**Background**
A dealer leases service machines to restaurants, installs them and looks after them on site. It wants a waiter robot: a standing figure with head and arms that carries dishes on two trays from the kitchen to a called table and returns by itself. Guests should take it for a waiter, not a trolley. Routes change only when the furniture does.

**Goals**
- Carry 10 kg, 5 kg on each tray. Trays at least 340 x 250 mm over their rims, between 650 and 1,100 mm above the floor.
- Travel at up to 0.7 m/s through an 8-hour shift on one charge.
- Run through 600 mm gaps between chairs, and turn round within a 900 mm circle.
- Start over 3 mm floor edges fully loaded, and keep driving across 5 mm hollows.
- Stop by itself for legs, seats and table edges up to 800 mm high. An emergency stop must halt it within 0.5 m.
- The upper tray comes off by hand for washing. Batteries and fuses are changed on site with the body in place.

**Constraints**
- Indoor, level, hard floors that are mopped daily.
- Height 1.4 to 1.75 m; no more than 70 kg empty, so that two people can load it into a van.
- It should stand a sideways push at shoulder height of a fifth of its weight.
- 300 a year.
- Factory cost aim: 3,000 euros each.
- The maker is a small shop for sheet metal and plastics. It has no room for fibre lay-up, and its deburring trough takes only small parts.

## Design

**What the dining room asks**

The 600 mm gap sets the width. A robot that steers itself wanders a little, so I want nearly 40 mm free on each side and make the hem 522 mm wide. With a figure about 1.57 m tall, that narrow foot will make sideways stability the hardest target.

I carry 55 kg as the empty rating. The heavy base and the plastic covers may bring it to 61 kg, an estimate still to be weighed, so I size the drive for 71 kg with payload.

Cost settles two choices early. A scanner that maps the room would spare the floor work, but the routes hardly change, so magnetic tape with tags at the tables does the job with a cheap sensor. Moving arms would need at least four more motors and joints that hold the trays. Staff and guests can lift dishes themselves, so the arms are fixed.

**Turning without sweeping the tables**

The lower tray's nose reaches 366 mm ahead of the body's middle. With the drive axle in the middle, the tray's rounded corner sweeps a radius of 402 mm, a circle of 804 mm. An axle 170 mm further back would need only two casters, but the circle grows to about 1.12 m. So two drive wheels stand in the middle, 420 mm apart, with four 75 mm casters around them.

Six wheels on a rigid base would leave the drive wheels hanging over a hollow. Each drive unit therefore slides 8 mm up and down on two 10 mm pins, pressed down by two springs. With 3 mm wire, 21 mm mean diameter and 14 coils, the rate is 81,500 x 3^4 / (8 x 21^3 x 14) = 6.4 N/mm. Eleven millimetres of preload give 70 N a spring. With the unit's own 31 N, each tyre presses with 171 N. In a 5 mm hollow it keeps 2 x 6 x 6.36 + 31 = 107 N.

I put the pins in the wheel's own plane. Set 60 mm inboard, they would see 171 N x 60 mm = 10 N m of cocking, or about 115 N on bushes 90 mm apart, and their friction would take some of the springs' force.

Starting to 0.7 m/s in 3 s takes 71 x 0.7 / 3 = 17 N, plus about 11 N of rolling drag. A 25 W brushed gearmotor with 1.5 N m at the wheel gives 1.5 / 0.0635 = 24 N, so the pair has 47 N. At the drivers' 4 A limit they reach 3.9 N m each and 123 N together. Grip at a friction of 0.5 is 171 N, so the tyres hold that on a dry floor.

A 3 mm edge asks most of the drive tyres: 342 x sqrt(127 x 3 - 9) / 63.5 = 104 N, or 109 N with the casters' drag. At full bump a tyre carries 273 N, and the outer gearbox bearing sees 273 x 47 / 14 = 0.92 kN against a static rating of about 2.4 kN. Tipped by a push onto one tyre, the loaded robot makes that 2.3 kN, which the gearbox maker must confirm.

**A plate with two big bites**

Wheels and motors cut deep into the base plate and leave a bridge 98 mm wide between its halves. I laser-cut it from 10 mm steel. Even if the front casters' 208 N acted on it alone, 255 mm from its far end, the bridge would see 53,000 / 1,633 = 32 MPa. A 5 mm plate would be eight times as limp there. The extra weight lies low, where it helps.

The two decks above are 3 mm aluminium, which saves about 3.6 kg against steel. Hexagon pillars carry them.

The payload leans 10 kg x 0.206 m, or 20 N m, ahead of the axle. Two 12 V, 22 Ah batteries sit 115 mm behind it and take back 14 N m. I choose lead-acid: the weight is welcome here and the price is low. They ride in a drawer 193 mm wide behind a 212 mm doorway, with breaker and fuses just inside.

**Trays on arms that aren't made of plastic**

Moulded arms could not be trusted with the trays, so the load runs through steel inside them. The payload gives 50 N at 312 mm and 50 N at 351 mm ahead of the shoulders, 33 N m. Some 40 N of rack adds 13 N m. That puts 23 N m on each shoulder, besides the arm's own weight. An S355 tube of 20 x 2.5 mm sees 23,000 / 537 = 43 MPa, and its 15 mm bore lets the 12 mm plugs of the sensor leads pass.

The arms bolt to a bar on a 40 x 20 x 2 mm post, which sees 46,000 / 1,376 = 33 MPa. A dowel at each shoulder, in holes reamed after welding, sets the hands level. Four M8 screws at the waist join this frame to a welded mast of 20 mm square tubes.

The upper tray lies on a 5 mm steel frame, held by two bonded studs and thumb nuts. The frame is too long for the deburring trough, so its edges are to be broken by 0.3 mm on the mill; the model still shows them sharp. Struts carry the lower tray on four screws.

**Covers at 300 a year**

Fibre laminate would suit the skirt, but the shop can't lay it up, and an injection mould for a piece 940 mm tall is out of reach at this volume and cost. So I vacuum form the skirt from ABS, 3 mm thick, in a front and two rear panels. The rear reaches forward past the widest line and would lock on a single tool. Adhesive and glass tape join the panels. Both trays are formed too.

Head, torso and arms have seams and bosses that need close shapes, so they are moulded in ABS with 2.5 mm walls. Small plastic brackets and trims are printed in nylon, which needs no tools.

**Seeing and stopping**

One ultrasonic sensor low in the skirt looks for legs. Two infrared sensors under the upper tray look 30 degrees down, from level to 60 degrees, past the lower tray at seats and table edges. The robot slows at 1 m from the tray's nose and stops at 0.5 m.

The emergency stop between the shoulder blades drops a relay whose back contacts short both motors. They then resist with about 150 N for each m/s, which gives 71 x 0.7 / 150 = 0.33 m once the relay has dropped. A holding brake would add cost and keep staff from pushing a dead robot aside.

**Building it and getting back in**

Casters and floor sensors go on the base, then the drive units, pins, springs and pillars. The middle deck's screws draw it down on the springs. Top deck and mast follow, then the bonded skirt from above, the battery drawer and the door. Shoulder frame, arms, torso, head, rack and hatch come last. Cables run up beside the mast's tubes to a plug at the waist; motor leads have slack for the suspension.

Four thumb screws open the door. One screw frees the torso's back, which otherwise hangs on two ball studs.

**Check against the brief**

- Payload: met by the sums above, 5 kg on each tray, at 43 MPa in tubes that yield at 355.
- Trays: met. The smaller is 380 x 280 mm; the floors lie 753 and 953 mm high.
- Speed: met. The motors' rated 150 rpm gives 1.0 m/s, and the controller limits it to 0.7.
- Eight hours: to be tested. 50 W x 8 h = 400 Wh out of 528 Wh, a deep daily discharge that will age the batteries. That rating is for 20 hours; what 8 hours and ageing leave must be worked out, and may call for larger batteries.
- 600 mm gap: met in width, with 39 mm a side; its wander is to be measured. Turning circle: met, 804 mm.
- 3 mm edge: met on a dry floor, 109 N of 123 N. A 5 mm edge can stop it from rest.
- 5 mm hollow: met, with 107 N left on each tyre, so the pair grips with 107 N against 11 N of drag.
- Obstacles up to 800 mm: to be tested ahead, missed at the sides. There is no bumper and no rear sensor, so it only runs forward. Nothing watches the sides as it turns; side sensors must be added.
- Emergency stop: met, 0.33 m, or 0.40 m if the relay takes 0.1 s. On a slope it would creep, so it is for level floors only.
- Upper tray off by hand: met. The lower tray needs a tool.
- Batteries and fuses on site: met. The circuit boards are the price: the upper body and skirt must come off.
- Mopped floors: to be tested. The hem hangs 20 mm above the floor. Wet, the 3 mm edge needs a friction of 109 / 342 = 0.32, or else a grippier tread.
- Height: met, 1,574 mm with the beret. Mass: met, 55 kg rated and 61 kg at the high estimate, under 70 kg.
- Sideways push: missed. I estimate 80 to 85 N at 61 kg, 14% of the weight instead of 20%. The wheels already stand as wide as the skirt allows; I gave the aisle priority. Before any robot goes to a restaurant it needs support further out than the tyres, at least 0.2 x 1,167 = 233 mm from the middle plus the weight's own shift as it leans, proved by a push test. The hem may need some of the aisle's 39 mm for that. The model still lacks this wider support and keeps the 522 mm hem.
- Cost: not costed. Tape, fixed arms, lead-acid batteries and formed panels serve it. Parts, hours and moulds must be priced against 3,000 euros before release.
- Passing for a waiter, and the trip to a called table and back: to be tested; the controller's program isn't shown.

design.py (build123d, millimetres) builds the pieces and their assembly, and ends with product, the parts list, where each made piece names the folder of its shop programs. Its other words: bodies: what moves as one, the first standing still; joins: how the copies of a body hold; joints: a tree, each at 0 in the pose drawn; stops: copies that meet at the end of a range; couples: gears, screws, belts and cables; rolls: how it runs on the floor; springs: their two ends; cables: drawn only; order: each copy with the way it comes from, and how far; show: about six seconds of the product at work; along: threaded on before the wire is fixed; carries: the load of its use; yearly: how many are made in a year; spec: the ratings, loads, sizes and flows of such a product; drives: what moves each axis; tools: tool points with their payload; unit: two parts of one bought reducer or screw. Part 1 of 4:

FILE: design.py
"""Tape-guided restaurant waiter: a rigid figure with two trays on a sprung differential base. x is its left, -y is forward."""

import math
from functools import cache

from build123d import *


# ---------------------------------------------------------------- the figure
# Skirt and torso: height, half width, front, widest line, back, fullness in front and behind, chest crease, draft at the widest line
TRUNK = [
    (20, 251, -311, -12, 264, 2.4, 2.5, 0, 0), (32, 258, -318, -12, 271, 2.4, 2.5, 0, 0), (55, 261, -320, -12, 274, 2.4, 2.5, 0, 0),
    (120, 261, -310, -10, 273, 2.4, 2.5, 0, 0), (200, 257, -288, -7, 268, 2.4, 2.5, 0, 0), (400, 234, -214, 15, 247, 2.35, 2.5, 0, 0),
    (600, 189, -134, 45, 224, 2.35, 2.5, 0, 0), (720, 152, -89, 61, 207, 2.4, 2.5, 0, 0), (800, 125, -56, 69, 186, 2.45, 2.5, 0, 0.01),
    (860, 106, -26, 73, 165, 2.5, 2.5, 0, 0.035), (900, 97, 0, 77, 152, 2.5, 2.5, 0, 0.035), (950, 93, 13, 82, 148, 2.5, 2.5, 0.01, 0.035),
    (1000, 102, 18, 92, 157, 2.5, 2.4, 0.03, 0.035), (1028, 112, 15, 99, 169, 2.4, 2.4, 0.04, 0.035), (1065, 120, 14, 111, 188, 2.4, 2.4, 0.05, 0.035),
    (1118, 130, 9, 125, 210, 2.3, 2.4, 0.06, 0.035), (1160, 134, 11, 125, 220, 2.3, 2.4, 0.06, 0.035), (1185, 135, 23, 125, 221, 2.3, 2.3, 0.04, 0.035),
    (1208, 132, 43, 125, 218, 2.2, 2.2, 0.01, 0.04), (1225, 112, 62, 129, 214, 2.1, 2.1, 0, 0.05), (1245, 81, 86, 142, 207, 2, 2, 0, 0.06),
    (1262, 54, 106, 154, 200, 2, 2, 0, 0.06), (1276, 39, 119, 160, 196, 2, 2, 0, 0.06), (1284, 36, 122, 160, 195, 2, 2, 0, 0.06)]
HEAD = [
    (1270, 41, 118, 160, 198, 2, 2, 0, 0.03), (1290, 39, 118, 160, 196, 2, 2, 0, 0.03), (1306, 40, 113, 160, 197, 2, 2, 0, 0.03),
    (1322, 48, 92, 160, 205, 2, 2, 0, 0.03), (1345, 62, 80, 160, 225, 2, 2.1, 0, 0.03), (1375, 76, 73, 160, 247, 2.1, 2.1, 0, 0.03),
    (1410, 86, 69, 160, 261, 2.2, 2.1, 0, 0.03), (1445, 89, 68, 160, 266, 2.2, 2.1, 0, 0.03), (1480, 89, 68, 160, 266, 2.2, 2.1, 0, 0.03)]
HEM_Z, SKIRT_TOP, BAND_TOP, NECK_Z, BROW_Z, CROWN_Z, HEAD_Y = 20, 958, 996, 1276, 1445, 1550, 160
SKIRT_WALL, WALL, BOND = 3, 2.5, 0.1
TORSO_IN = -1.5  # the torso laps over skirt and waistband
TORSO_OUT = TORSO_IN - WALL
NECK_GAP, ARM_GAP = 2, 1.5  # they take up the frames' tolerance
COLLAR, COLLAR_X = (3.5, 3), 140  # round each shoulder cap: width and height; where it ends at the latest
LIP, LIP_DEPTH, LIP_PLAY = 2, 1.35, 0.15  # at each moulded seam the inner half of one wall laps into a rebate of the other
SEAM_TAPE, SIDE_TAPE_ZS, BACK_TAPE_ZS = (40, 1), (130, 940), (480, 730)
APRON_EDGE = [(0, -158), (200, -152), (350, -128), (500, -88), (650, -36), (750, 11), (810, 52), (845, 70), (885, 79), (960, 79)]  # height, y
APRON_BEVEL = 4.6  # where the router takes off the forming flange; the groove takes the adhesive's bead
BAND_TIP_Z = 836
BAND_EDGE = [(85, 853), (103, 872), (122, 889), (149, 905), (175, 915)]  # y, height
HATCH_EDGE = [(225, 736), (203, 744), (190, 753), (172, 770), (154, 797), (140, 830), (135, 860), (139, 882), (149, 898), (160, 910)]
BODICE_EDGE = [(-60, 826), (-34, 853), (-18, 870), (4, 890), (30, 913), (60, 938), (84, 954), (110, 971), (135, 982), (175, 988)]
BODICE_POINT = [(0, 856), (10, 857), (20, 862), (25, 867), (35, 885), (45, 900), (60, 921), (75, 939), (90, 953), (102, 964)]  # degrees from the front, height
BODICE_DRAFT = 6  # the front's lower edge runs in almost level, and so stays blunt where the wall flares
BAND_LAND_Y = 153.5  # a small flat where the sprue is cut off
HATCH_GAP, HATCH_SCREW_Z, HATCH_SCREW_TURN = 1, 821, 46
VISOR_EDGE = [(0, 1447), (25, 1450), (48, 1455), (63, 1452), (72, 1436), (70, 1410), (56, 1380), (30, 1353), (0, 1343)]  # x, height
VISOR_T, VISOR_LAP = 2, 2.5
VISOR_LAND_Y = 115.5  # small flats on the hidden rim, where the sprue is cut off
OPENING_APEX_Y, PANE_APEX_Y, VISOR_APEX_Z = 330, 180, 1410  # the edges of opening and pane lie on cones, and so stay blunt at the temples
RIB_TRIM = [(-57, 1001, 1009), (-55, 993, 1015), (-50, 986, 1018), (-42, 982, 1020), (-32, 983, 1023), (-20, 987, 1028), (-8, 993, 1034), (4, 1000, 1037), (11, 1007, 1035), (15, 1016, 1028)]  # degrees round, lower and upper edge
SPEAKER_Z, SPEAKER_PITCH, SPEAKER_HOLE, SPEAKER_WINDOW = 897, 10, 3, 50
LIGHT_Z, LIGHT_D, RANGER_Z, BEZEL, RANGE_WINDOW, PORT_Z, PORT_PITCH, PORT_D = 827, 19, 781, (28, 3.5), (22, 2), 150, 24, 16
BEZEL_BODY_D, BEZEL_KEY, RANGER_D, RANGER_L, RANGER_SUNK, RANGER_FACE, RANGER_NUT, RANGER_NUT_H = 22, 3, 12, 40, 4, 2, -8, 3
RANGER_TILT = 27  # against the apron's slope: the beam falls 4 degrees, from 24 to 9 over the lower tray's floor
STOP_Z, STOP_D, STOP_HEAD_D = 1180, 22, 30  # the emergency stop between the shoulder blades
STOP_BEZEL_H, STOP_STROKE, STOP_HEAD_H = 2, 3, 6  # a low red mushroom, for the palm
DOORWAY_HALF, DOORWAY_TOP, DOORWAY_R = 106, 470, 10  # the way to breaker, fuses and batteries
DOOR_HALF, DOOR_TOP, DOOR_R, DOOR_GAP, DOOR_SCREW_X, DOOR_SCREW_ZS, DOOR_HOLE, WELL_NUT_D = 141, 490, 25, 1.1, 127, (90, 420), 6, 8
CHARGE_Z, CHARGE_X, CHARGE_D = 425, 58, 16  # the charging socket in the door

# Arms: rows across the arm in its own plane (forward and up from the shoulder): back edge, front edge, half thickness
SHOULDER = Vector(182, 125, 1167)
ARM_YAW, ARM_LEAN, ARM_DRAFT = 7.2, 18, 0.035
DOME_R, DOME_T = 42, 38
ARM = [(0, -40, -13, 40, 13, 38), (50, -22, -60, 55, -35, 36), (125, 8, -129, 71, -109, 32.5), (190, 30, -191, 89, -172, 30.5), (225, 43, -229, 97, -192, 30),
       (250, 56, -257, 103, -201, 30), (275, 82, -269, 113, -207, 30), (310, 126, -268, 134, -211, 30), (360, 182, -264, 182, -220, 29), (400, 220, -261, 220, -224, 29),
       (440, 260, -260, 260, -224, 33), (490, 308, -260, 308, -224, 40), (520, 338, -260, 338, -224, 40)]
FINGER_L, CAP_R, CAP_END_X, MITRE = 34, 43, 125, 51
SHUT_OFF = 4  # degrees, where a mould's halves shut on each other
FOREARM_V = -242
ARM_TUBE_D, ARM_TUBE_WALL, ARM_BEND_R, ARM_TUBE_END = 20, 2.5, 40, 328
HAND_U, HAND_BLOCK, HAND_SCREW_PITCH = 280, (90, 16, 10), 60
LEAD_D, LEAD_U, LEAD_V = ARM_TUBE_D - 2 * ARM_TUBE_WALL, 342, -259.5  # the leads run inside the tube and leave under the hand; their plugs pass all the way
LEAD_PLUG, LEAD_NOSE, LEAD_SOCKET, LEAD_SOCKET_D = (12, 14), (8, 5), (16, 2, 10), 12  # diameter, length; flange, its height, body; thread

# Rack
TRAY_WALL, TRAY_DEPTH, TRAY_SLOPE = 2.8, 18, 9
UPPER_TRAY = dict(width=420, length=310, rim=10, corner=30)
LOWER_TRAY = dict(width=380, length=280, rim=15, corner=30)
UPPER_Y, UPPER_Z, LOWER_Y, LOWER_Z = -187, 968, -226, 768
FRAME_T, FRAME_W, FRAME_YS, FRAME_WINDOW, FRAME_BAR = 5, 378, (-305, -92), (95, 165), 40
FRAME_R, FRAME_WINDOW_R, FRAME_EDGE_BREAK = 8, 20, 0.3  # hands meet its edges when the upper tray is lifted off
TRAY_STUD, TRAY_STUD_HEAD, TRAY_STUD_YS, TRAY_KNOB = (5, 12), (20, 1.5), (-240, -140), (30, 8)  # the upper tray comes off by hand, for washing
FRAME_Z = UPPER_Z - TRAY_DEPTH - FRAME_T
STRUT_T, STRUT_X, STRUT_W, STRUT_SLANT, STRUT_BACK_Y, STRUT_FLANGE = 3, 190, 70, 19, -125, 18
STRUT_BAR_YS, STRUT_BAR_H, STRUT_FOOT_YS = (-303, -97), 14, (-284, -160)
STRUT_SCREW_X, STRUT_TOP_SCREW_YS, STRUT_FOOT_SCREW_YS = 179.5, (-290, -110), (-268, -176)
PANEL, PANEL_Y, PANEL_Z, PANEL_WALL, PANEL_FACE_T, PANEL_SCREW = (48, 76, 25), -173, 899, 2, 2, (13, -16)
PANEL_FLOOR_R = PANEL_WALL / 2  # inside, between floor and walls
INFRARED, INFRARED_X, INFRARED_Y, INFRARED_PITCH = (46, 11, 10), 135, -290, 24
INFRARED_HOLDER, INFRARED_SEAT, INFRARED_TILT, INFRARED_SUNK = (34, 7, 11), (-11, -5.7), 30, 3  # width, back, height; y and z of the sensor's back; it looks down past the lower tray
EYE_X, EYE_Z, EYE_PITCH, EYE_BOARD_Y = 34, 1413, 4.6, 102
EYE_ROWS = {1: (-2, -1, 0, 1, 2), 0: (-3, -2, -1, 0, 1, 2, 3), -1: (-4, -3, 3, 4)}  # row: columns of one arch
EYE_BOARD = [(19, 1329), (35, 1352), (50, 1385), (58, 1408), (59, 1450), (55, 1473)]  # half outline
EYE_SCREWS = [(47, 1467), (-47, 1467), (11, 1335), (-11, 1335)]

# ---------------------------------------------------------------- chassis
WHEEL_D, WHEEL_W, TRACK, GEAR_RATIO, TRAVEL = 127, 32, 420, 20, 8  # the wheels stand as wide as the skirt allows, and catch a lean on their upper stops
AXLE_Z = WHEEL_D / 2
CASTER_D, CASTER_W, CASTER_H, CASTER_TRAIL, CASTER_AXLE_D = 75, 25, 100, 24, 8
CASTER_PLATE, CASTER_PLATE_T, CASTER_HOLES, CASTER_CROWN_ZS = 60, 2.5, (48, 48), (89, 92)
FRONT_CASTER, REAR_CASTER = (140, -193), (125, 170)  # as far out as they can swivel inside the hem
BASE_T, BASE, BASE_R, BASE_Y = 10, (482, 544), 220, -17  # only the bridge between the motors joins its halves
WHEEL_ROOM = (17, 60)  # inside and outside the tyre: a notch, open to the edge
MOTOR_ROOM = (140, 76)
BASE_TOP = CASTER_H + BASE_T
DECK_T, DECK_R, TOP_DECK, PILLAR_FLATS, LOWER_PILLAR, UPPER_PILLAR = 3, 20, (320, 280), 17, 200, 90
MIDDLE_DECK = [(130, -148), (224, -104), (224, 104), (140, 144), (140, 215)]  # half outline; the skirt's blocks pass it
MIDDLE_Z = BASE_TOP + LOWER_PILLAR
TOP_Z = MIDDLE_Z + DECK_T + UPPER_PILLAR
LOWER_PILLAR_AT, UPPER_PILLAR_AT = (116, 128), (135, 115)
# Drive unit, from the gearbox's face on the axle; the flange is 60 square with four M5 on a 70 circle and a 40 pilot
GEARBOX_X, GEARBOX_W, GEARBOX_PCD, GEARBOX_PILOT, SHAFT_D, SHAFT_END = 183, 60, 70, 40, 12, 36
KEY, KEY_L, KEY_X = 4, 18, 23  # DIN 6885 key 4 x 4
HUB_SEAT, HUB_FLANGE_D, HUB_FLANGE_T, HUB_D, HUB_END, HUB_PCD, GUARD = 11, 56, 8, 28, 37, 42, 6
WHEEL_X = TRACK / 2 - GEARBOX_X
BRACKET_T, BRACKET_W, BRACKET_H, BRACKET_REACH, EAR_Y, TONGUE_W = 3, 208, 96, 43, 70, 124
PIN_X, PIN_Y, PIN_D, PIN_PLAY, PIN_BODY_D = WHEEL_X, 88, 10, 0.1, 16  # the pins stand in the wheel's plane, so that its load doesn't cock the greased bushes
PIN_SEAT_D, PIN_SEAT_PLAY, PIN_SPIGOTS, TOMMY_D = 8, 0.04, (BASE_T - 0.5, DECK_T - 0.5), 5
BUSH_D, BUSH_L, BUSH_FLANGE_D, BUSH_FLANGE_T, BUSH_GRIP, PAD_T = 14, 8, 24, 2, 0.05, 4
BRACKET_EAR = BASE_TOP + PAD_T + TRAVEL + BUSH_FLANGE_T - AXLE_Z
BRACKET_TOP = BRACKET_EAR + BRACKET_H
SPRING_Z = AXLE_Z + BRACKET_TOP + BUSH_FLANGE_T
PIN_SHOULDER = SPRING_Z + TRAVEL + PAD_T - BASE_TOP
SPRING_D, SPRING_WIRE, SPRING_COILS, SPRING_PRELOAD = 24, 3, 14, 11  # the springs put about half of the loaded robot on the drive tyres
SPRING_L = MIDDLE_Z - SPRING_Z
SPRING_FREE = SPRING_L + SPRING_PRELOAD
BATTERY, BATTERY_Y, BATTERY_GAP, BATTERY_TRAY_T, STRAP_T, STRAP_W, STRAP_FOOT, FOAM_T = (181, 77, 167), 115, 4, 3, 3, 30, 20, 10
BATTERY_Z = BASE_TOP + BATTERY_TRAY_T
STRAP_HALF = BATTERY[1] + BATTERY_GAP
STRAP_STUD_Y = STRAP_HALF + STRAP_T + 12
STRAP_H = BATTERY[2] + FOAM_T * 0.7
PACK_SCREW_X, PACK_LIP, TRAY_SIDE_H, BATTERY_STOP_X, BATTERY_STOP_W = 42, 112, 25, 73, 22
STRAP_STUD, STRAP_HOLE, STRAP_WASHER_T = (5, 18), 5.5, 1  # it stands 8 over the washer before the foam is squeezed
HOLDER_SUNK = 2.8  # the holders' screws end inside the strap
FUSE, FUSE_Z, PACK_SOCKET, PACK_SOCKET_Z, PACK_SOCKET_PITCH, PACK_PLUG_L = (40, 16, 26), 140, (48, 16, 35), 90, 19, 33  # on the strap's rear leg, above its foot
SENSOR_YS, SENSOR_Z, SENSOR_PITCH, SENSOR_BRACKET_T = (-238, -110), 35, 60, 2
SONAR, SONAR_SEAT, SONAR_PROUD, SONAR_SCREW_X, SONAR_SOCKET_AT = (44, 46, 9), -13, 0.5, 17, (-50, 78)
BLOCK_TURNS, BLOCK_T, BLOCK_W, BLOCK_DEEP, BLOCK_SCREW = (-68, -30, 38), 10, 50, 52, 39
BLOCK_INSERT_D, BLOCK_INSERT_L = 8, 8  # wider than the base plate's oversize holes, so that the screws clamp the plate to the brass
RAIL_Y, RAIL_L, RAIL_SCREW_X = 185, 240, 111  # EN 60715 rail 35 x 7.5, just inside the door
RAIL_DEVICES = {"Breaker": (-84, 18, 80, 70), "Control fuse": (-69, 10, 66, 56), "Charge diode": (-54, 18, 66, 56),
                "Terminal block": (-14, 60, 50, 42), "Relay": (36, 38, 80, 66), "Converter": (73.5, 35, 90, 55)}  # x, width, length, height
END_STOP, END_STOP_XS = (8, 48, 36), (-97.5, 95.5)
BOARD_T, STANDOFF_H = 1.6, 10
DRIVER, DRIVER_AT, MAIN_BOARD, MAIN_AT, BOARD_EDGE = (80, 70), (70, 40), (130, 90), (0, -25), 4
DRIVER_PLUGS = {"supply": (24, 22), "control": (-34, 12), "motor": (29, 0), "encoder": (-34, -12)}
MAIN_PLUGS = {"left drive": (42, 36), "right drive": (-42, 36), "tape": (23, 36), "tag": (-23, 36), "sonar": (0, 36),
              "supply": (0, -36), "battery": (-46, -28), "range": (-30, -36), "waist": (34, -36), "radio": (56, 0), "voice": (-56, 0)}
EYE_PLUG = (-16, -48)
RADIO, RADIO_AT, VOICE, VOICE_AT = (40, 56), (120, -10), (46, 60), (-120, -10)
GROMMET_D = 24
BASE_WAYS, MIDDLE_WAYS, TOP_WAYS = [(0, -72)], [(70, -18), (-70, -18), (0, -18)], [(0, 55)]

# ---------------------------------------------------------------- mast and shoulder frame
FOOT_BAR, TUBE, TUBE_WALL, TUBE_R = (304, 36, 5), 20, 1.5, 3
UPRIGHT_FOOT_X, UPRIGHT_HEAD_X, UPRIGHT_HEAD_YS = 100, 22, (52, 115)
MAST_Z = TOP_Z + DECK_T + FOOT_BAR[2]
WAIST_Z, WAIST_T, WAIST, WAIST_R, WAIST_Y, WAIST_SCREW_X, WAIST_SCREW_YS, PLUG_Y, PLUG_D = 851, 8, (128, 110), 26, 85, 50, (45, 115), 86, 24
WAIST_JOINT, WAIST_TOP = WAIST_Z + WAIST_T, WAIST_Z + 2 * WAIST_T
POST, BAR_WALL, BAR_HALF, WAY_D, VENT_D = (40, 20), 2, 108, 13, 7
GUSSET_T, GUSSET_HALF, GUSSET_DROP, ARM_SOCKET = 3, 90, 75, (42, -28)
SHOULDER_D, SHOULDER_T, SHOULDER_PCD, SPIGOT_D, SPIGOT_PLAY, SPIGOT_L, DOWEL = 60, 6, 45, 12, 0.05, 5, (6, 12)
BOSS_FLANGE_T, BOSS_D, BOSS_L, BOSS_SOCKET = 8, 30, 84, 20.5
NECK_TUBE, NECK_TUBE_Y, NECK_TUBE_ZS, NECK_SCREW_Z, DRIVER_WAY_D = 20, SHOULDER.Y + 20, (1120, 1484), 1300, 9
STUD_D, STUDS = 10, {"Nape": (1289, 0.5, 0.1), "Crown": (1472, 0.25, 0), "Collar": (1259, 0.3, 0.1)}  # height, and room for the wall's curve inside and outside; neckerchief and beret cover the screws
BROW_SCREW_X, BROW_SCREW_Z, BROW_Y = 36, 1492, 108
CHEST_Z, CHEST_Y, CHEST_SCREW_X, CHEST_T, CHEST_DROP = 1070, 36, 45, 3, 20
PEG_X, PEG_Z, PEG_BALL_D, PEG_NECK_D, PEG_COLLAR, PEG_THREAD, BACK_BRACKET = 34, 1015, 10, 8, (12, 3), (4.2, 13), (94, 26)
GROMMET_LIP_T, GROMMET_BEAD = 2, 0.8
BACK_Y = SHOULDER.Y + POST[1] / 2 + GUSSET_T
PEG_Y = BACK_Y + GROMMET_LIP_T + PEG_COLLAR[1]
SPEAKER, SPEAKER_Y, SPEAKER_SCREW = (60, 30, 60), 39, (18, 61)


# ---------------------------------------------------------------- smooth surfaces
def through(rows, s):
    """The row at s, on curves that pass through the given rows and never overshoot them."""
    k = min(max(sum(r[0] <= s for r in rows) - 1, 0), len(rows) - 2)
    rate = lambda i: [(v - u) / (rows[i + 1][0] - rows[i][0]) for u, v in zip(rows[i], rows[i + 1])]
    slope = lambda i: [2 * p * q / (p + q) if p * q > 0 else 0 for p, q in zip(rate(max(i - 1, 0)), rate(min(i, len(rows) - 2)))]
    h = rows[k + 1][0] - rows[k][0]
    t = (s - rows[k][0]) / h
    return [(1 + 2 * t) * (1 - t) ** 2 * a + t * (1 - t) ** 2 * h * p + t * t * (3 - 2 * t) * b + t * t * (t - 1) * h * q for a, b, p, q in zip(rows[k], rows[k + 1], slope(k), slope(k + 1))]


@cache
def level(z, head):
    return through(HEAD if head else TRUNK, z)


def on_skin(z, turn, side, head):
    _, half, front, mid, back, n_front, n_back, crease, draft = level(z, head)
    c, s = math.cos(math.radians(turn)), math.sin(math.radians(turn))
    side = side or (1 if s > 0 else -1)
    n, depth = (n_back, back - mid) if side > 0 else (n_front, mid - front)
    r = (abs(c) ** n + abs(s) ** n) ** (-1 / n)
    if side < 0:
        r *= 1 + crease * math.exp(-((math.degrees(math.atan2(-s, abs(c))) - 54) / 12) ** 2)
    return r * c * (half - draft * depth * r * s * side), mid + depth * r * s


def skin_normal(z, turn, side=0, head=False):
    (x0, y0), (x1, y1), (x2, y2), (x3, y3) = (on_skin(z + dz, turn + dt, side, head) for dz, dt in ((0, -0.5), (0, 0.5), (-4, 0), (4, 0)))
    return Vector(x1 - x0, y1 - y0, 0).cross(Vector(x3 - x2, y3 - y2, 8)).normalized()


def skin(z, turn, depth=0, side=0, head=False):
    """The point at height z that lies depth under the skin; turn runs round the body from its left (0) over its back (90)."""
    if head and z > BROW_Z:
        rise = (z - BROW_Z) / (CROWN_Z - BROW_Z)
        centre = Vector(0, HEAD_Y - 4 * side * rise ** 2, BROW_Z)
        return centre + (skin(BROW_Z, turn, depth, side, True) - centre) * math.sqrt(1 - rise ** 2) + Vector(0, 0, (CROWN_Z - depth - BROW_Z) * rise)
    n = skin_normal(z, turn, side, head)
    return Vector(*on_skin(z, turn, side, head), z) - Vector(n.X, n.Y, 0) * (depth / (n.X ** 2 + n.Y ** 2))


def skin_plane(z, turn, depth=0, head=False):
    """A plane on the skin, its z pointing out and its x level."""
    n = skin_normal(z, turn, 0, head)
    return Plane(skin(z, turn, 0, 0, head) - n * depth, x_dir=Vector(0, 0, 1).cross(n), z_dir=n)


def turn_at(z, y, depth=0, side=0, head=False):
    """The turn on the left side at which the skin reaches y."""
    low, high = -90, 90
    for _ in range(22):
        turn = (low + high) / 2
        low, high = (turn, high) if skin(z, turn, depth, side, head).Y < y else (low, turn)
    return turn


def turn_across(z, x, depth=0, side=1, head=False):
    """The turn in front (-1) or behind (1) at which the skin reaches x."""
    low, high = 0, 180 * side
    for _ in range(22):
        turn = (low + high) / 2
        low, high = (turn, high) if skin(z, turn, depth, side, head).X > x else (low, turn)
    return turn


def steps(first, last, count):
    return [first + (last - first) * i / count for i in range(count + 1)]


def curve(points, closed=False):
    return Edge.make_spline(points, periodic=closed, parameters=list(range(len(points) + closed)))


def closed_wire(*runs):
    """Smooth runs of points (a single point is a corner), joined by straight lines."""
    ends = [Edge.make_line(a[-1], b[0]) for a, b in zip(runs, runs[1:] + runs[:1])]
    return Wire([e for run, line in zip(runs, ends) for e in ([curve(run)] if len(run) > 1 else []) + [line]])


def half_turns(side, count):
    return [side * t for t in steps(-4, 184, count)]


@cache
def half_body(side, depth, levels, head=False, count=32):
    """The front (-1) or the back (1) of the figure as a solid, a little past its widest line."""
    return Solid.make_loft([closed_wire([skin(z, t, depth, side, head) for t in half_turns(side, count)]) for z in levels])


def shell(turns, outer, inner, levels, side=0, head=False):
    """A wall between two depths under the skin."""
    return Solid.make_loft([closed_wire([skin(z, t, outer, side, head) for t in turns], [skin(z, t, inner, side, head) for t in turns[::-1]]) for z in levels])


def side_cut(*runs, reach=400):
    """A prism across the robot, from an outline (y, height) seen from the side."""
    return Solid.extrude(Face(closed_wire(*([Vector(-reach, y, z) for y, z in run] for run in runs))), Vector(2 * reach, 0, 0))


def beside(points, by):
    """A run of points in a plane, moved to its left."""
    ways = [(Vector(*points[min(i + 1, len(points) - 1)]) - Vector(*points[max(i - 1, 0)])).normalized() for i in range(len(points))]
    return [(p[0] - w.Y * by, p[1] + w.X * by) for p, w in zip(points, ways)]


def smooth(points, count=24):
    """More points, at even steps, on the curve through these."""
    line = Edge.make_spline([Vector(*p) for p in points])
    return [((p := line.position_at(t)).X, p.Y) for t in steps(0, 1, count)]


SKIRT_LEVELS = (HEM_Z, 23, 26, 29, 32, 36, 41, 47, 54, 62, 72, 84, 98, 113, *steps(130, 760, 18), 785, 805, 823, 838, *steps(850, 950, 10), SKIRT_TOP)
APRON_LEVELS = sorted([HEM_Z - 6, HEM_Z - 3, *(z for z in SKIRT_LEVELS if not 750 < z < 800), 708, 742, 758, 774, 790])
TORSO_LEVELS = (*steps(850, 1180, 22), *steps(1192, NECK_Z, 10))
HEAD_LEVELS = (*steps(NECK_Z + NECK_GAP, 1342, 8), *steps(1353, BROW_Z, 7), *(BROW_Z + (CROWN_Z - BROW_Z) * math.sin(math.radians(a)) for a in steps(8, 88, 10)))
BAND_LEVELS = tuple(steps(826, BAND_TOP + 4, 12))
HATCH_LEVELS = tuple(steps(730, 916, 10))
DOOR_LEVELS = tuple(z for z in SKIRT_LEVELS if z < DOOR_TOP + 40)
apron_y = lambda z: through(APRON_EDGE, z)[1]


def apron_section(z):
    edge = apron_y(z)
    outer, inner = turn_at(z, edge - APRON_BEVEL, 0, -1), turn_at(z, edge, SKIRT_WALL, -1)
    x = skin(z, outer, 0, -1).X
    return closed_wire([skin(z, t, 0, -1) for t in steps(outer, -180 - outer, 24)], [Vector(-x, edge, z)], [skin(z, t, SKIRT_WALL, -1) for t in steps(-180 - inner, inner, 24)], [Vector(x, edge, z)])


PANEL_PLAY = 0.3
BEZEL_PLACE, SONAR_PLACE = skin_plane(RANGER_Z, -90, -BOND).location, skin_plane(PORT_Z, -90).location
PORTS, SONAR_SCREWS = [(0, s * PORT_PITCH / 2) for s in (1, -1)], [(s * SONAR_SCREW_X, 0) for s in (1, -1)]
APRON_HOLES = [(skin_plane(LIGHT_Z, -90), LIGHT_D + PANEL_PLAY), (Plane(BEZEL_PLACE * Pos(0, BEZEL_BODY_D / 2)), BEZEL_KEY), (Plane(BEZEL_PLACE), BEZEL_BODY_D + PANEL_PLAY),
               *((Plane(SONAR_PLACE * Pos(*port)), PORT_D + PANEL_PLAY) for port in PORTS)]


def make_skirt_front():
    with BuildPart() as part:
        add(Solid.make_loft([apron_section(z) for z in APRON_LEVELS]))
        split(bisect_by=Plane.XY.offset(HEM_Z))
        with BuildSketch(Plane.XZ):
            with Locations((0, SPEAKER_Z)):
                Circle(SPEAKER_WINDOW / 2)
        extrude(amount=50, both=True, mode=Mode.SUBTRACT)
        for seat, d in APRON_HOLES:
            with Locations(seat):
                Cylinder(d / 2, 20, mode=Mode.SUBTRACT)
    return part.part


def band_edge(by):
    return beside(smooth([(apron_y(BAND_TIP_Z) - 6, BAND_TIP_Z - 7), *BAND_EDGE]), by)


def rear_seam():
    return beside([(apron_y(z), z) for z in steps(0, 930, 93)], -1.5 * BOND)


def upright_window(half, top, radius):
    """Seen from behind: from the floor up, with round upper corners."""
    with BuildSketch(Plane.XZ) as outline:
        with Locations((0, top)):
            RectangleRounded(2 * half, 2 * top, radius, align=(Align.CENTER, Align.MAX))
    return outline.sketch


def door_seat(x, z, depth=0):
    return skin_plane(z, turn_across(z, x), depth)


DOOR_SCREWS = [door_seat(s * DOOR_SCREW_X, z) for s in (1, -1) for z in DOOR_SCREW_ZS]
DOOR_OUT = -DOOR_GAP - SKIRT_WALL
DOOR_HOLES = [(door_seat(CHARGE_X, CHARGE_Z), CHARGE_D + PANEL_PLAY), *((seat, DOOR_HOLE) for seat in DOOR_SCREWS)]


def skirt_rear(hand):
    """The rear is formed in a left and a right panel, so that it leaves the tool."""
    with BuildPart() as part:
        add(shell(steps(-40, 92, 20), 0, SKIRT_WALL, SKIRT_LEVELS))
        split(bisect_by=Plane.YZ.offset(0.8 * BOND))
        add(side_cut(rear_seam(), [(-400, 930)], [(-400, 0)]), mode=Mode.SUBTRACT)
        add(side_cut(band_edge(0), [(175, 1000)], [(-100, 1000)], [(-100, 829)]), mode=Mode.SUBTRACT)
        add(side_cut(smooth(HATCH_EDGE), [(300, 910)], [(300, 736)]), mode=Mode.SUBTRACT)
        extrude(upright_window(DOORWAY_HALF, DOORWAY_TOP, DOORWAY_R), amount=-300, mode=Mode.SUBTRACT)
        with Locations(*DOOR_SCREWS[:2]):
            Cylinder(WELL_NUT_D / 2, 20, mode=Mode.SUBTRACT)
        if hand < 0:
            mirror(about=Plane.YZ, mode=Mode.REPLACE)
    return part.part


def make_skirt_left():
    return skirt_rear(1)


def make_skirt_right():
    return skirt_rear(-1)


def make_door():
    """It laps over the doorway."""
    with BuildPart() as part:
        add(shell(steps(48, 132, 14), DOOR_OUT, -DOOR_GAP, DOOR_LEVELS, 1))
        extrude(upright_window(DOOR_HALF, DOOR_TOP, DOOR_R), amount=-300, mode=Mode.INTERSECT)
        for seat, d in DOOR_HOLES:
            with Locations(seat):
                Cylinder(d / 2, 20, mode=Mode.SUBTRACT)
    return part.part


def make_seam_tape(hand):
    """Bonded behind the left (1), right (-1) or rear (0) seam of the skirt."""
    def section(z):
        turn = turn_at(z, apron_y(z), SKIRT_WALL) if hand else 90
        half = SEAM_TAPE[0] / (skin(z, turn + 1) - skin(z, turn - 1)).length
        turns = steps(turn - half, turn + half, 4)
        return closed_wire([skin(z, t, SKIRT_WALL + 2 * BOND) for t in turns], [skin(z, t, SKIRT_WALL + 2 * BOND + SEAM_TAPE[1]) for t in turns[::-1]])

    low, high = SIDE_TAPE_ZS if hand else BACK_TAPE_ZS
    with BuildPart() as part:
        add(Solid.make_loft([section(z) for z in (low, *(z for z in SKIRT_LEVELS if low + 5 < z < high - 5), high)]))
        if hand < 0:
            mirror(about=Plane.YZ, mode=Mode.REPLACE)
    return part.part


def band_below():
    """Behind the apron, and under the line where the band ends inside the bodice."""
    seam = beside([(apron_y(z), z) for z in steps(820, 960, 10)], -BOND)
    top = beside(smooth(BODICE_EDGE[5:], 12), 6)
    zone = side_cut(seam, [(seam[-1][0], 1010)], [(200, 1010)], [(200, 820)], reach=150)
    return zone.cut(side_cut(top, [(210, top[-1][1])], [(210, 1020)], [(top[0][0], 1020)]))


def band_above():
    return side_cut(band_edge(BOND), [(210, 915)], [(210, 1030)], [(40, 1030)], [(40, 829)])


def make_waistband():
    with BuildPart() as part:
        add(shell(steps(-8, 188, 28), 0, WALL, BAND_LEVELS, 1))
        add(band_below() & band_above(), mode=Mode.INTERSECT)
        split(bisect_by=Plane.XZ.offset(-BAND_LAND_Y))
    return part.part


def hatch_zone():
    zone = side_cut(beside(smooth(HATCH_EDGE), -HATCH_GAP), [(260, 910)], [(260, 736)], reach=150)
    return zone.cut(side_cut(band_edge(-HATCH_GAP), [(270, 915)], [(270, 1000)], [(60, 1000)]))


HATCH_SCREWS = [skin_plane(HATCH_SCREW_Z, turn) for turn in (HATCH_SCREW_TURN, 180 - HATCH_SCREW_TURN)]


def make_hatch():
    with BuildPart() as part:
        add(shell(steps(20, 160, 20), 0, SKIRT_WALL, HATCH_LEVELS, 1))
        add(hatch_zone(), mode=Mode.INTERSECT)
        with Locations(*HATCH_SCREWS):
            Cylinder(2.25, 20, mode=Mode.SUBTRACT)
    return part.part


def torso_seam(by):
    return [(level(z, False)[3] + by, z) for z in steps(930, NECK_Z + 8, 36)]


def shoulder_round(radius):
    return Solid.make_cylinder(radius, 2 * COLLAR_X, Plane.YZ.shift_origin((0, SHOULDER.Y, SHOULDER.Z)).offset(-COLLAR_X))


def torso_half(side):
    """In front of (-1) or behind (1) the widest line, clear of the shoulder caps."""
    seam, far = torso_seam(side * BOND / 2), 125 + side * 190
    return side_cut(seam, [(seam[-1][0], 1320)], [(far, 1320)], [(far, 810)], [(seam[0][0], 810)], reach=180).cut(shoulder_round(CAP_R + ARM_GAP))


def torso_body(side):
    """With a raised collar round each shoulder cap."""
    collars = half_body(side, TORSO_OUT - COLLAR[1], tuple(steps(1104, 1230, 12))) & shoulder_round(CAP_R + ARM_GAP + COLLAR[0])
    return half_body(side, TORSO_OUT, TORSO_LEVELS) + collars


def torso_room(side):
    return half_body(side, TORSO_IN, TORSO_LEVELS)


def torso_lap(play):
    """The front's lip or, with play, the back's rebate."""
    slab = side_cut(torso_seam(-0.5), torso_seam(LIP + play)[::-1], reach=180).cut(shoulder_round(CAP_R + ARM_GAP + (-1 if play else COLLAR[0])))
    return half_body(1, TORSO_OUT + LIP_DEPTH - play, TORSO_LEVELS) & slab


def bodice_zone():
    return side_cut(smooth(BODICE_EDGE, 32), [(330, 988)], [(330, 1330)], [(-80, 1330)], [(-80, 835)])


def under_bodice():
    """What lies under the front's lower edge, from inside the wall to far outside it."""
    def ray(aside):
        point = skin(through(BODICE_POINT, abs(aside))[1], aside - 90, TORSO_OUT, -1)
        across, back = -math.sin(math.radians(aside)), math.cos(math.radians(aside))
        inward = Vector(across, back, back * math.tan(math.radians(BODICE_DRAFT)))
        return point + inward * 20, point - inward * 160

    inner, outer = zip(*map(ray, steps(-BODICE_POINT[-1][0], BODICE_POINT[-1][0], 40)))
    return Solid.extrude(Face.make_surface_from_curves(curve(inner), curve(outer)), Vector(0, 0, -200))


def boss(plane, d, length, pilot, deep):
    """A screw boss with 1 degree of draft; the plane is its end face and points away from the wall."""
    with BuildPart() as part:
        with Locations(plane):
            Cone(d / 2 + length * math.tan(math.radians(1)), d / 2, length, align=(Align.CENTER, Align.CENTER, Align.MAX))
            if pilot:
                Cone(pilot / 2 - deep * math.tan(math.radians(0.7)), pilot / 2, deep, align=(Align.CENTER, Align.CENTER, Align.MAX), mode=Mode.SUBTRACT)
    return part.part


def wall_boss(x, z, end_y, d, pilot, depth, head=False, side=-1):
    """A cored boss along y from the front or the back wall, its root cut to the slope of the wall."""
    turn = turn_across(z, x, depth, side, head)
    low, root, high = (skin(z + dz, turn, depth, side, head) for dz in (-4, 0, 4))
    inward = (high - low).cross(skin(z, turn + 2, depth, side, head) - skin(z, turn - 2, depth, side, head))
    length = abs(end_y - root.Y)
    return boss(Plane((x, end_y, z), z_dir=(0, -side, 0)), d, length + 14, pilot, length - 2).split(Plane(root, z_dir=inward))


def back_bosses():
    return [wall_boss(x, PEG_Z, PEG_Y, 8.5, 3.5, TORSO_IN - 1.1, side=1) for x in (-PEG_X, PEG_X)]


def chest_bosses():
    return [wall_boss(x, CHEST_Z, CHEST_Y, 8.5, 3.5, TORSO_IN - 1.1) for x in (-CHEST_SCREW_X, CHEST_SCREW_X)]


def speaker_holes():
    """Nineteen holes in a hexagon: x and height."""
    return [(i * SPEAKER_PITCH * math.sqrt(3) / 2, SPEAKER_Z + (j + i / 2) * SPEAKER_PITCH) for i in range(-2, 3) for j in range(-2, 3) if abs(i + j) <= 2]


def make_torso_front():
    with BuildPart() as part:
        add(torso_body(-1))
        add(torso_half(-1), mode=Mode.INTERSECT)
        add(torso_lap(0))
        add(torso_room(-1), mode=Mode.SUBTRACT)
        add(under_bodice(), mode=Mode.SUBTRACT)
        add(chest_bosses())
        with BuildSketch(Plane.XZ):
            with Locations(*speaker_holes()):
                Circle(SPEAKER_HOLE / 2)
        extrude(amount=30, both=True, mode=Mode.SUBTRACT)
    return part.part


def stud_seat(name):
    """On the back of head or torso, its z pointing out."""
    head = STUDS[name][0] > NECK_Z
    low, middle, high = (skin(STUDS[name][0] + dz, 90, 0 if head else TORSO_OUT, 1, head) for dz in (-2, 0, 2))
    return Plane(middle, x_dir=high - low, z_dir=(high - low).cross(Vector(1, 0, 0)))


def make_torso_back():
    """A cover: two ball studs that snap behind grommets and one screw under the neckerchief hold it."""
    with BuildPart() as part:
        add(torso_body(1))
        add(torso_half(1), mode=Mode.INTERSECT)
        add(torso_lap(LIP_PLAY), mode=Mode.SUBTRACT)
        add(torso_room(1), mode=Mode.SUBTRACT)
        add(bodice_zone(), mode=Mode.INTERSECT)
        add(back_bosses())
        with Locations(skin_plane(STOP_Z, 90)):
            Cylinder((STOP_D + PANEL_PLAY) / 2, 20, mode=Mode.SUBTRACT)
        with Locations(stud_seat("Collar")):
            Cylinder(2.25, 10, mode=Mode.SUBTRACT)
    return part.part


def make_rib_trim(hand, side=-1):
    """Its tip (side 1) is bonded to the torso's back, and comes off with it."""
    def section(turn, low, high):
        out, crown = Vector(math.cos(math.radians(turn)), math.sin(math.radians(turn)), 0), min((high - low) / 14, 2.2)
        under = [skin(z, turn, TORSO_OUT - 1.5 * BOND, -1 if turn < 0 else 1) for z in steps(low, high, 6)]
        return closed_wire(under, [p + out * (1.2 + crown * (1 - t * t)) for p, t in zip(under, steps(-1, 1, 6))][::-1])

    def end(turn, low, high):
        a, b = (skin(z, turn, TORSO_OUT - 4 * BOND) for z in (low, high))
        out, under = Vector(math.cos(math.radians(turn)), math.sin(math.radians(turn)), 0), [a + (b - a) * t for t in steps(0, 1, 6)]
        return closed_wire(under, [p + out * (1.6 - 0.5 * t * t) for p, t in zip(under, steps(-1, 1, 6))][::-1])

    with BuildPart() as part:
        add(Solid.make_loft([end(*RIB_TRIM[0]), *(section(*through(RIB_TRIM, t)) for t in (-56, -54, *steps(-51, 11, 16), 13.5)), end(*RIB_TRIM[-1])]))
        add(torso_half(side), mode=Mode.INTERSECT)
        if hand < 0:
            mirror(about=Plane.YZ, mode=Mode.REPLACE)
    return part.part


def head_zone(side):
    return side_cut([(HEAD_Y + side * 0.05, 1240)], [(HEAD_Y + side * 0.05, 1590)], [(HEAD_Y + side * 140, 1590)], [(HEAD_Y + side * 140, 1240)], reach=130)


def head_room(side):
    return half_body(side, WALL, (NECK_Z - 4, *HEAD_LEVELS[1:]), True, 20)


def head_lap(play):
    """The face's lip or, with play, the back's rebate."""
    slab = Solid.make_box(240, 0.5 + LIP + play, 320, Plane((-120, HEAD_Y - 0.5, 1250)))
    return half_body(1, LIP_DEPTH - play, HEAD_LEVELS, True, 20) & slab


def visor_outline(by=0):
    whole = [*VISOR_EDGE, *((-x, z) for x, z in VISOR_EDGE[-2:0:-1])]
    line = Edge.make_spline([Vector(x, z) for x, z in whole], periodic=True)
    return [((p := line.position_at(t)).X - (w := line.tangent_at(t)).Y * by, p.Y + w.X * by) for t in steps(0, 1, 48)[:-1]]


def visor_cone(lap, depth, apex_y):
    """It widens forward, through the outline as that lies at a depth under the skin."""
    apex = Vector(0, apex_y, VISOR_APEX_Z)
    rays = [Vector(x, skin(z, turn_across(z, x, depth, -1, True), depth, -1, True).Y, z) - apex for x, z in visor_outline(lap)]
    return Solid.make_loft([Wire([curve([apex + ray * ((y - apex_y) / ray.Y) for ray in rays], True)]) for y in (50, 135)], ruled=True)


def visor_opening():
    return visor_cone(0, WALL, OPENING_APEX_Y)


def visor_pane():
    return visor_cone(VISOR_LAP, VISOR_DEPTH, PANE_APEX_Y)


def face_bosses():
    """One for the neck tube, two for the brow bracket and four for the eye board."""
    frame = [(0, NECK_SCREW_Z, NECK_TUBE_Y - NECK_TUBE / 2), *((x, BROW_SCREW_Z, BROW_Y) for x in (BROW_SCREW_X, -BROW_SCREW_X))]
    return [*(wall_boss(*at, 8.5, 3.5, 1.6, True) for at in frame), *(wall_boss(x, z, EYE_BOARD_Y, 6, 2.4, 1.6, True) for x, z in EYE_SCREWS)]


def make_head_front():
    with BuildPart() as part:
        add(half_body(-1, 0, HEAD_LEVELS, True, 20))
        add(head_zone(-1), mode=Mode.INTERSECT)
        add(head_lap(0))
        add(head_room(-1), mode=Mode.SUBTRACT)
        add(visor_opening(), mode=Mode.SUBTRACT)
        add(face_bosses())
    return part.part


def make_head_back():
    with BuildPart() as part:
        add(half_body(1, 0, HEAD_LEVELS, True, 20))
        add(head_zone(1), mode=Mode.INTERSECT)
        add(head_lap(LIP_PLAY), mode=Mode.SUBTRACT)
        add(head_room(1), mode=Mode.SUBTRACT)
        with Locations(stud_seat("Nape"), stud_seat("Crown")):
            Cylinder(2.25, 10, mode=Mode.SUBTRACT)
    return part.part


VISOR_LEVELS = tuple(steps(1330, 1468, 12))
VISOR_DEPTH = WALL + 1.5 * BOND


def visor_skin(z, turn, depth):
    return skin(z, turn, depth, -1, True) if z <= BROW_Z else (p := skin(z, turn, 0, -1, True)) + (q := skin(z, turn, depth, -1, True) - p) - Vector(0, 0, q.Z)


def visor_body(depth):
    return Solid.make_loft([closed_wire([visor_skin(z, t, depth) for t in steps(-2, -178, 20)]) for z in VISOR_LEVELS])


def make_visor():
    with BuildPart() as part:
        add(visor_body(VISOR_DEPTH))
        add(visor_pane(), mode=Mode.INTERSECT)
        add(visor_body(VISOR_DEPTH + VISOR_T), mode=Mode.SUBTRACT)
        split(bisect_by=Plane.XZ.offset(-VISOR_LAND_Y))
    return part.part


# ---------------------------------------------------------------- arms
def arm_plane(hand):
    """The plane of the left (1) or right (-1) arm: x forward, y up, from the shoulder."""
    forward = Vector(-hand * math.sin(math.radians(ARM_YAW)), -math.cos(math.radians(ARM_YAW)), 0)
    return Plane((hand * SHOULDER.X, SHOULDER.Y, SHOULDER.Z), x_dir=forward, z_dir=forward.cross(Vector(0, 0, 1)))


ARM_DOWN = Vector(math.sin(math.radians(ARM_LEAN)), -math.cos(math.radians(ARM_LEAN)), 0)
ARM_STATIONS = (*steps(0, 200, 10), *steps(215, 290, 6), *steps(308, 520, 10))


def arm_ring(s, turn, side):
    _, u0, v0, u1, v1, thick = through(ARM, s)
    c, n = math.cos(math.radians(turn)), math.sin(math.radians(turn))
    across = Vector(u1 - u0, v1 - v0, 0) / 2
    return Vector(u0, v0, 0) + across * (1 + c * (1 - ARM_DRAFT * thick * n / across.length)) + Vector(0, 0, side * thick * n)

@cache
def arm_body(side, depth):
    """One half of the arm as a solid, a little past its parting plane, with the shoulder's dome and the fingertips."""
    turns = steps(-5, 185, 14)

    def ring(s):
        points = []
        for t in turns:
            along, around = arm_ring(min(s + 3, 520), t, side) - arm_ring(max(s - 3, 0), t, side), arm_ring(s, t + 1, side) - arm_ring(s, t - 1, side)
            flat = (arm_ring(s, 0, side) - arm_ring(s, 180, side)).cross(Vector(0, 0, 1)).normalized()
            out = around.cross(flat).normalized() * side
            points.append(arm_ring(s, t, side) - out * (depth / abs(out.dot(around.cross(along).normalized()))))
        return points

    def end(s, way, length, angles):
        centre = (arm_ring(s, 0, side) + arm_ring(s, 180, side)) / 2 - Vector(0, 0, 2.5 * side)
        return [[centre + (p - centre) * math.cos(math.radians(a)) + way * (length - depth) * math.sin(math.radians(a)) for p in ring(s)] for a in angles]

    rings = [*end(0, -ARM_DOWN, DOME_R, (87, 76, 64, 50, 35, 19)), *map(ring, ARM_STATIONS), *end(520, Vector(1, 0, 0), FINGER_L, (24, 42, 57, 69, 79, 86))]
    return Solid.make_loft([closed_wire(r) for r in rings])


def mitre_plane(hand):
    """The joint between shoulder cap and arm; it points into the cap."""
    up = Vector(0, math.sin(math.radians(ARM_LEAN)), math.cos(math.radians(ARM_LEAN)))
    return Plane(arm_plane(hand).origin, x_dir=Vector(1, 0, 0).cross(up), z_dir=up * math.cos(math.radians(MITRE)) - Vector(hand, 0, 0) * math.sin(math.radians(MITRE)))


def arm_notches():
    """For the hand block and the lead."""
    return [Solid.make_box(HAND_BLOCK[0] + 1, 20, HAND_BLOCK[1] + 1, Plane((HAND_U - HAND_BLOCK[0] / 2 - 0.5, FOREARM_V + 8, -HAND_BLOCK[1] / 2 - 0.5))),
            Solid.make_cylinder(LEAD_D / 2, 16, Plane((LEAD_U, FOREARM_V - 8, 0), z_dir=(0, -1, 0)))]


def arm_mitre(hand):
    """What the shoulder cap takes the place of, in the arm's own coordinates."""
    return Solid.make_box(140, 140, 70, Plane((-70, -70, -BOND / 2))).moved(arm_plane(hand).location.inverse() * mitre_plane(hand).location)


@cache
def arm_saddles(side):
    """Four ribs that are bonded round the arm tube."""
    ribs = []
    for centre, way in ((ARM_DOWN * 95, ARM_DOWN), (ARM_DOWN * 185, ARM_DOWN), (Vector(150, FOREARM_V), Vector(1, 0)), (Vector(215, FOREARM_V), Vector(1, 0))):
        with BuildPart() as rib:
            with BuildSketch(Plane(centre + Vector(0, 0, side * (LIP + 2 * LIP_PLAY)), x_dir=way, z_dir=(0, 0, side))):
                Rectangle(1.4, 90)
            extrude(amount=40, taper=-0.6)
            with Locations(Plane(centre, z_dir=way)):
                Cylinder(ARM_TUBE_D / 2 + 0.15, 10, mode=Mode.SUBTRACT)
        ribs.append(rib.part & arm_body(side, WALL / 2))
    return ribs


def arm_lap(play):
    """The one half's lip or, with play, the other's rebate."""
    return arm_body(-1, LIP_DEPTH - play) & Solid.make_box(480, 380, 0.5 + LIP + play, Plane((-70, -300, -LIP - play)))


@cache
def arm_half(side):
    with BuildPart() as part:
        add(arm_body(side, 0))
        split(bisect_by=Plane((0, 0, side * 0.05), z_dir=(0, 0, side)))
        add(arm_lap(0 if side > 0 else LIP_PLAY), mode=Mode.ADD if side > 0 else Mode.SUBTRACT)
        add(arm_body(side, WALL), mode=Mode.SUBTRACT)
        add(arm_notches(), mode=Mode.SUBTRACT)
        add(arm_saddles(side))
    return part.part


def make_arm_shell(hand, outer):
    with BuildPart() as part:
        add(arm_half(-hand if outer else hand))
        add(arm_mitre(hand), mode=Mode.SUBTRACT)
    return part.part


def cap_body(depth, past=0):
    """Along z from the shoulder's centre, outward; y is the upper arm's axis."""
    r, end = DOME_R - depth, CAP_END_X - SHOULDER.X - past
    with BuildPart() as part:
        with BuildSketch(Plane.XZ):
            with BuildLine():
                crown = EllipticalCenterArc((0, 0), r, DOME_T - depth, start_angle=0, arc_size=80) @ 1
                Polyline((crown.X, crown.Y), (0, crown.Y), (0, end), (CAP_R - depth + past / (SHOULDER.X - CAP_END_X), end), (r, 0))
            make_face()
        revolve(axis=Axis.Z)
    return part.part


CAP_MITRE = Plane((0, 0, 0), z_dir=(0, math.cos(math.radians(MITRE)), -math.sin(math.radians(MITRE)))).offset(BOND / 2)


def cap_place(hand):
    up = Vector(0, math.sin(math.radians(ARM_LEAN)), math.cos(math.radians(ARM_LEAN)))
    return Plane(arm_plane(hand).origin, x_dir=up.cross(Vector(hand, 0, 0)), z_dir=(hand, 0, 0)).location


def cap_slot():
    """Under the cap, so that it drops over the shoulder boss; its sides lean for the mould's shut-off."""
    with BuildPart() as part:
        with BuildSketch(Plane.XY.offset(CAP_END_X - SHOULDER.X - 2)):
            with Locations((0, -CAP_R)):
                Rectangle(BOSS_D + 2, BOSS_D)
        extrude(amount=50, taper=-SHUT_OFF)
    return part.part


def make_shoulder_cap():
    with BuildPart() as part:
        add(cap_body(0))
        add(cap_body(WALL, 1), mode=Mode.SUBTRACT)
        split(bisect_by=CAP_MITRE)
        add(cap_slot(), mode=Mode.SUBTRACT)
    return part.part


# ---------------------------------------------------------------- trays and dressing
def tray_form(width, length, rim, corner, depth):
    """The dish under a rim at z = 0, depth inside its underside."""
    with BuildPart() as part:
        lean = depth * math.tan(math.atan2(TRAY_DEPTH - TRAY_WALL, TRAY_SLOPE) / 2)
        with BuildSketch(Plane.XY.offset(depth - TRAY_WALL)):
            RectangleRounded(width - 2 * (rim + lean), length - 2 * (rim + lean), corner - rim / 2 + 4 - lean)
        extrude(amount=TRAY_WALL - TRAY_DEPTH, taper=math.degrees(math.atan2(TRAY_SLOPE, TRAY_DEPTH - TRAY_WALL)))
        fillet(part.edges().group_by(Axis.Z)[0], 9 - depth)
    return part.part


def make_tray(size, holes=()):
    with BuildPart() as part:
        with BuildSketch():
            RectangleRounded(size["width"], size["length"], size["corner"])
        extrude(amount=-TRAY_WALL)
        add(tray_form(**size, depth=0))
        add(tray_form(**size, depth=TRAY_WALL), mode=Mode.SUBTRACT)
        if holes:
            with Locations(*holes):
                Hole(2.25)
    return part.part


LOWER_TRAY_HOLES = [(s * STRUT_SCREW_X, y - LOWER_Y) for s in (1, -1) for y in STRUT_FOOT_SCREW_YS]
BERET = [(1464, -92, 90, 66, 268), (1480, -92, 88, 65, 270), (1500, -85, 87, 66, 268), (1525, -73, 85, 71, 258), (1545, -66, 78, 88, 243), (1560, -52, 66, 106, 226), (1570, -25, 46, 130, 202), (1574, 6, 20, 160, 172)]  # height, right, left, front, back
BADGE_Y, BADGE_Z, BADGE_D = 69, 1494, 34


BERET_FOLD, BERET_FLAP = [(-110, 1466), (-82, 1469), (-62, 1484), (-44, 1506), (-22, 1523), (5, 1527), (35, 1522), (70, 1520)], 4  # x, height; how far the crown hangs over the band


def make_beret():
    def ring(z, flap=0):
        _, x0, x1, y0, y1 = through(BERET, z)
        x0, x1, y0, y1 = x0 - flap, x1 - 2.5 * BERET_FLAP * bool(flap), y0 - flap, y1 - 2 * BERET_FLAP * bool(flap)
        points = []
        for t in steps(0, 360, 24)[:-1]:
            c, s = math.cos(math.radians(t)), math.sin(math.radians(t))
            r = (abs(c) ** 2.25 + abs(s) ** 2.25) ** (-1 / 2.25)
            points.append(Vector((x0 + x1) / 2 + (x1 - x0) / 2 * r * c, (y0 + y1) / 2 + (y1 - y0) / 2 * r * s, z))
        return Wire([curve(points, True)])

    over_fold = Solid.extrude(Face(closed_wire([Vector(x, 0, z) for x, z in smooth(BERET_FOLD)], [Vector(70, 0, 1600)], [Vector(-110, 0, 1600)])), Vector(0, 300, 0))
    crown = Solid.make_loft([ring(z, flap * BERET_FLAP) for z, flap in zip(steps(1462, 1558, 8), (1, 1, 1, 1, 1, 1, 0.8, 0.2, -0.6))])
    with BuildPart() as part:
        add(Solid.make_loft([ring(z) for z in (*steps(1464, 1548, 7), 1557, 1564, 1569, 1572, 1573.4, 1574)]))
        add(crown & over_fold)
        add(Solid.make_loft([Wire([curve([skin(z, t, -0.1, 0, True) for t in steps(0, 360, 24)[:-1]], True)]) for z in HEAD_LEVELS[-11:]]), mode=Mode.SUBTRACT)
        with Locations(Plane((0, BADGE_Y, BADGE_Z), z_dir=(0, -1, 0))):
            Cylinder(BADGE_D / 2, 10, align=(Align.CENTER, Align.CENTER, Align.MIN), mode=Mode.SUBTRACT)
    return part.part


def make_badge():
    with BuildPart() as part:
        Cylinder(BADGE_D / 2, 4, align=(Align.CENTER, Align.CENTER, Align.MIN))
        with Locations((0, 0, 4)):
            Cylinder(BADGE_D / 2 - 3, 1.6, mode=Mode.SUBTRACT)
    return part.part


SCARF_HEM = [(0, 1169), (50, 1208), (66, 1226), (84, 1249)]  # x, height
SCARF = [(1165, 3), (1200, 4), (1230, 6), (1248, 8), (1260, 16), (1272, 20), (1283, 9), (1293, 12), (1302, 7)]  # height, how far its folds stand off

KNOT_R, KNOT_Y, KNOT_Z = 14, 223, 1273
SCARF_TAILS = [[(1270, -4, 6), (1250, -14, 11), (1225, -30, 19), (1205, -42, 21), (1190, -46, 13), (1182, -47, 3)], [(1270, 5, 6), (1255, 14, 10), (1238, 25, 14), (1224, 33, 11), (1215, 38, 3)]]  # height, x, half width


def make_scarf():
    def tail(z, x, half):
        at = skin(z, turn_across(z, x, TORSO_OUT), TORSO_OUT, 1)
        along = skin(z, turn_across(z, x + 2, TORSO_OUT), TORSO_OUT, 1) - at
        return Wire([Edge.make_ellipse(half, 2.5, Plane((x, max(at.Y + 6, KNOT_Y - 0.3 * (KNOT_Z - z)), z), x_dir=along, z_dir=(0, 0, 1)))])

    def ring(z, off):
        turns = steps(0, 360, 36)[:-1]
        under = [skin(min(z, NECK_Z), t, TORSO_OUT - 0.3) for t in turns]
        return Wire([curve([Vector(p.X + off * math.cos(math.radians(t)), p.Y + off * math.sin(math.radians(t)), z) for p, t in zip(under, turns)], True)])

    with BuildPart() as part:
        add(Solid.make_loft([ring(*through(SCARF, z)) for z in steps(SCARF[0][0], SCARF[-1][0], 24)]))
        add(Solid.make_loft([ring(z, 0) for z in steps(1160, NECK_Z, 20)]), mode=Mode.SUBTRACT)
        add(Solid.make_loft([ring(NECK_Z - 1, 0.4), ring(1305, 2.5).translate((0, -2, 0))]), mode=Mode.SUBTRACT)
        with BuildSketch(Plane.XZ.offset(-HEAD_Y)):
            Polygon(*SCARF_HEM, (110, 1249), (110, 1310), (-110, 1310), (-110, 1249), *((-x, z) for x, z in SCARF_HEM[:0:-1]), align=None)
        extrude(amount=200, both=True, mode=Mode.INTERSECT)
        with Locations((0, HEAD_Y - 20, SCARF_HEM[-1][1])):
            Box(240, 120, 100, align=(Align.CENTER, Align.MIN, Align.MAX), mode=Mode.SUBTRACT)
        with Locations(Plane((0, KNOT_Y, KNOT_Z), z_dir=(1, 0, 0))):
            Sphere(KNOT_R)
        add([Solid.make_loft([tail(*row) for row in rows]) for rows in SCARF_TAILS])
    return part.part


def make_hatch_lug(hand):
    with BuildPart() as part:
        add(shell(steps(HATCH_SCREW_TURN - 17, HATCH_SCREW_TURN + 5, 4), SKIRT_WALL + 0.2, SKIRT_WALL + 7, steps(HATCH_SCREW_Z - 11, HATCH_SCREW_Z + 11, 2), 1))
        with Locations(HATCH_SCREWS[0]):
            Cylinder(2.5, 30, mode=Mode.SUBTRACT)
        if hand < 0:
            mirror(about=Plane.YZ, mode=Mode.REPLACE)
    return part.part


# ---------------------------------------------------------------- helpers for the metalwork
UP, DOWN = (Align.CENTER, Align.CENTER, Align.MIN), (Align.CENTER, Align.CENTER, Align.MAX)


def corners(x, y, at=(0, 0)):
    return [(at[0] + a * x, at[1] + b * y) for b in (-1, 1) for a in (1, -1)]


def around(d, count, first):
    return [(d / 2 * math.cos(a := math.radians(first + 360 * i / count)), d / 2 * math.sin(a)) for i in range(count)]


def turned(*profile):
    """An outline (radius, z) revolved about z."""
    with BuildPart() as part:
        with BuildSketch(Plane.XZ):
            Polygon(*profile, align=None)
        revolve(axis=Axis.Z)
    return part.part


def ring(outer, bore, length):
    return turned((bore / 2, 0), (outer / 2, 0), (outer / 2, length), (bore / 2, length))


def bent(points, t):
    """The section of sheet t thick along a centre line with square corners, bent to an inside radius of t."""
    points = [Vector(*p) for p in points]
    ways = [(b - a).normalized() for a, b in zip(points, points[1:])]
    lefts = [Vector(-w.Y, w.X) * t / 2 for w in ways]
    shifts = [lefts[0], *(a + b for a, b in zip(lefts, lefts[1:])), lefts[-1]]
    with BuildSketch() as section:
        with BuildLine():
            Polyline(*(p - s for p, s in zip(points, shifts)), *(p + s for p, s in zip(points[::-1], shifts[::-1])), close=True)
        make_face()
        for p, s, a, b in zip(points[1:], shifts[1:], ways, ways[1:]):
            inward = s * math.copysign(1, a.cross(b).Z)
            fillet(section.vertices().sort_by_distance(p - inward)[0], 2 * t)
            fillet(section.vertices().sort_by_distance(p + inward)[0], t)
    return section.sketch


def blind(d, depth):
    """A drilled hole with its point, down from z = 0."""
    return turned((0, 0), (0, -depth - d * 0.3), (d / 2, -depth), (d / 2, 0))


def tapped(d, pitch, depth, drilled):
    core = d - pitch + 0.05 * (d == 8)
    return turned((0, 0), (0, -drilled - core * 0.18), (core / 2, -drilled), (core / 2, -depth), (d / 2, -depth), (d / 2, 0))


def tube_section(w, h, wall):
    with BuildSketch() as section:
        RectangleRounded(w, h, TUBE_R)
        RectangleRounded(w - 2 * wall, h - 2 * wall, TUBE_R - wall, mode=Mode.SUBTRACT)
    return section.sketch


def board_holes(size, at=(0, 0)):
    return corners(size[0] / 2 - BOARD_EDGE, size[1] / 2 - BOARD_EDGE, at)


# ---------------------------------------------------------------- chassis
PINS = corners(GEARBOX_X + PIN_X, PIN_Y)
CASTERS = [(s * x, y) for x, y in (FRONT_CASTER, REAR_CASTER) for s in (1, -1)]
CASTER_SCREWS = [p for at in CASTERS for p in corners(CASTER_HOLES[0] / 2, CASTER_HOLES[1] / 2, at)]
STRAP_STUDS = [(0, BATTERY_Y + s * STRAP_STUD_Y) for s in (1, -1)]
PACK_SCREWS = [(s * PACK_SCREW_X, BATTERY_Y + STRAP_STUD_Y - 2) for s in (1, -1)]
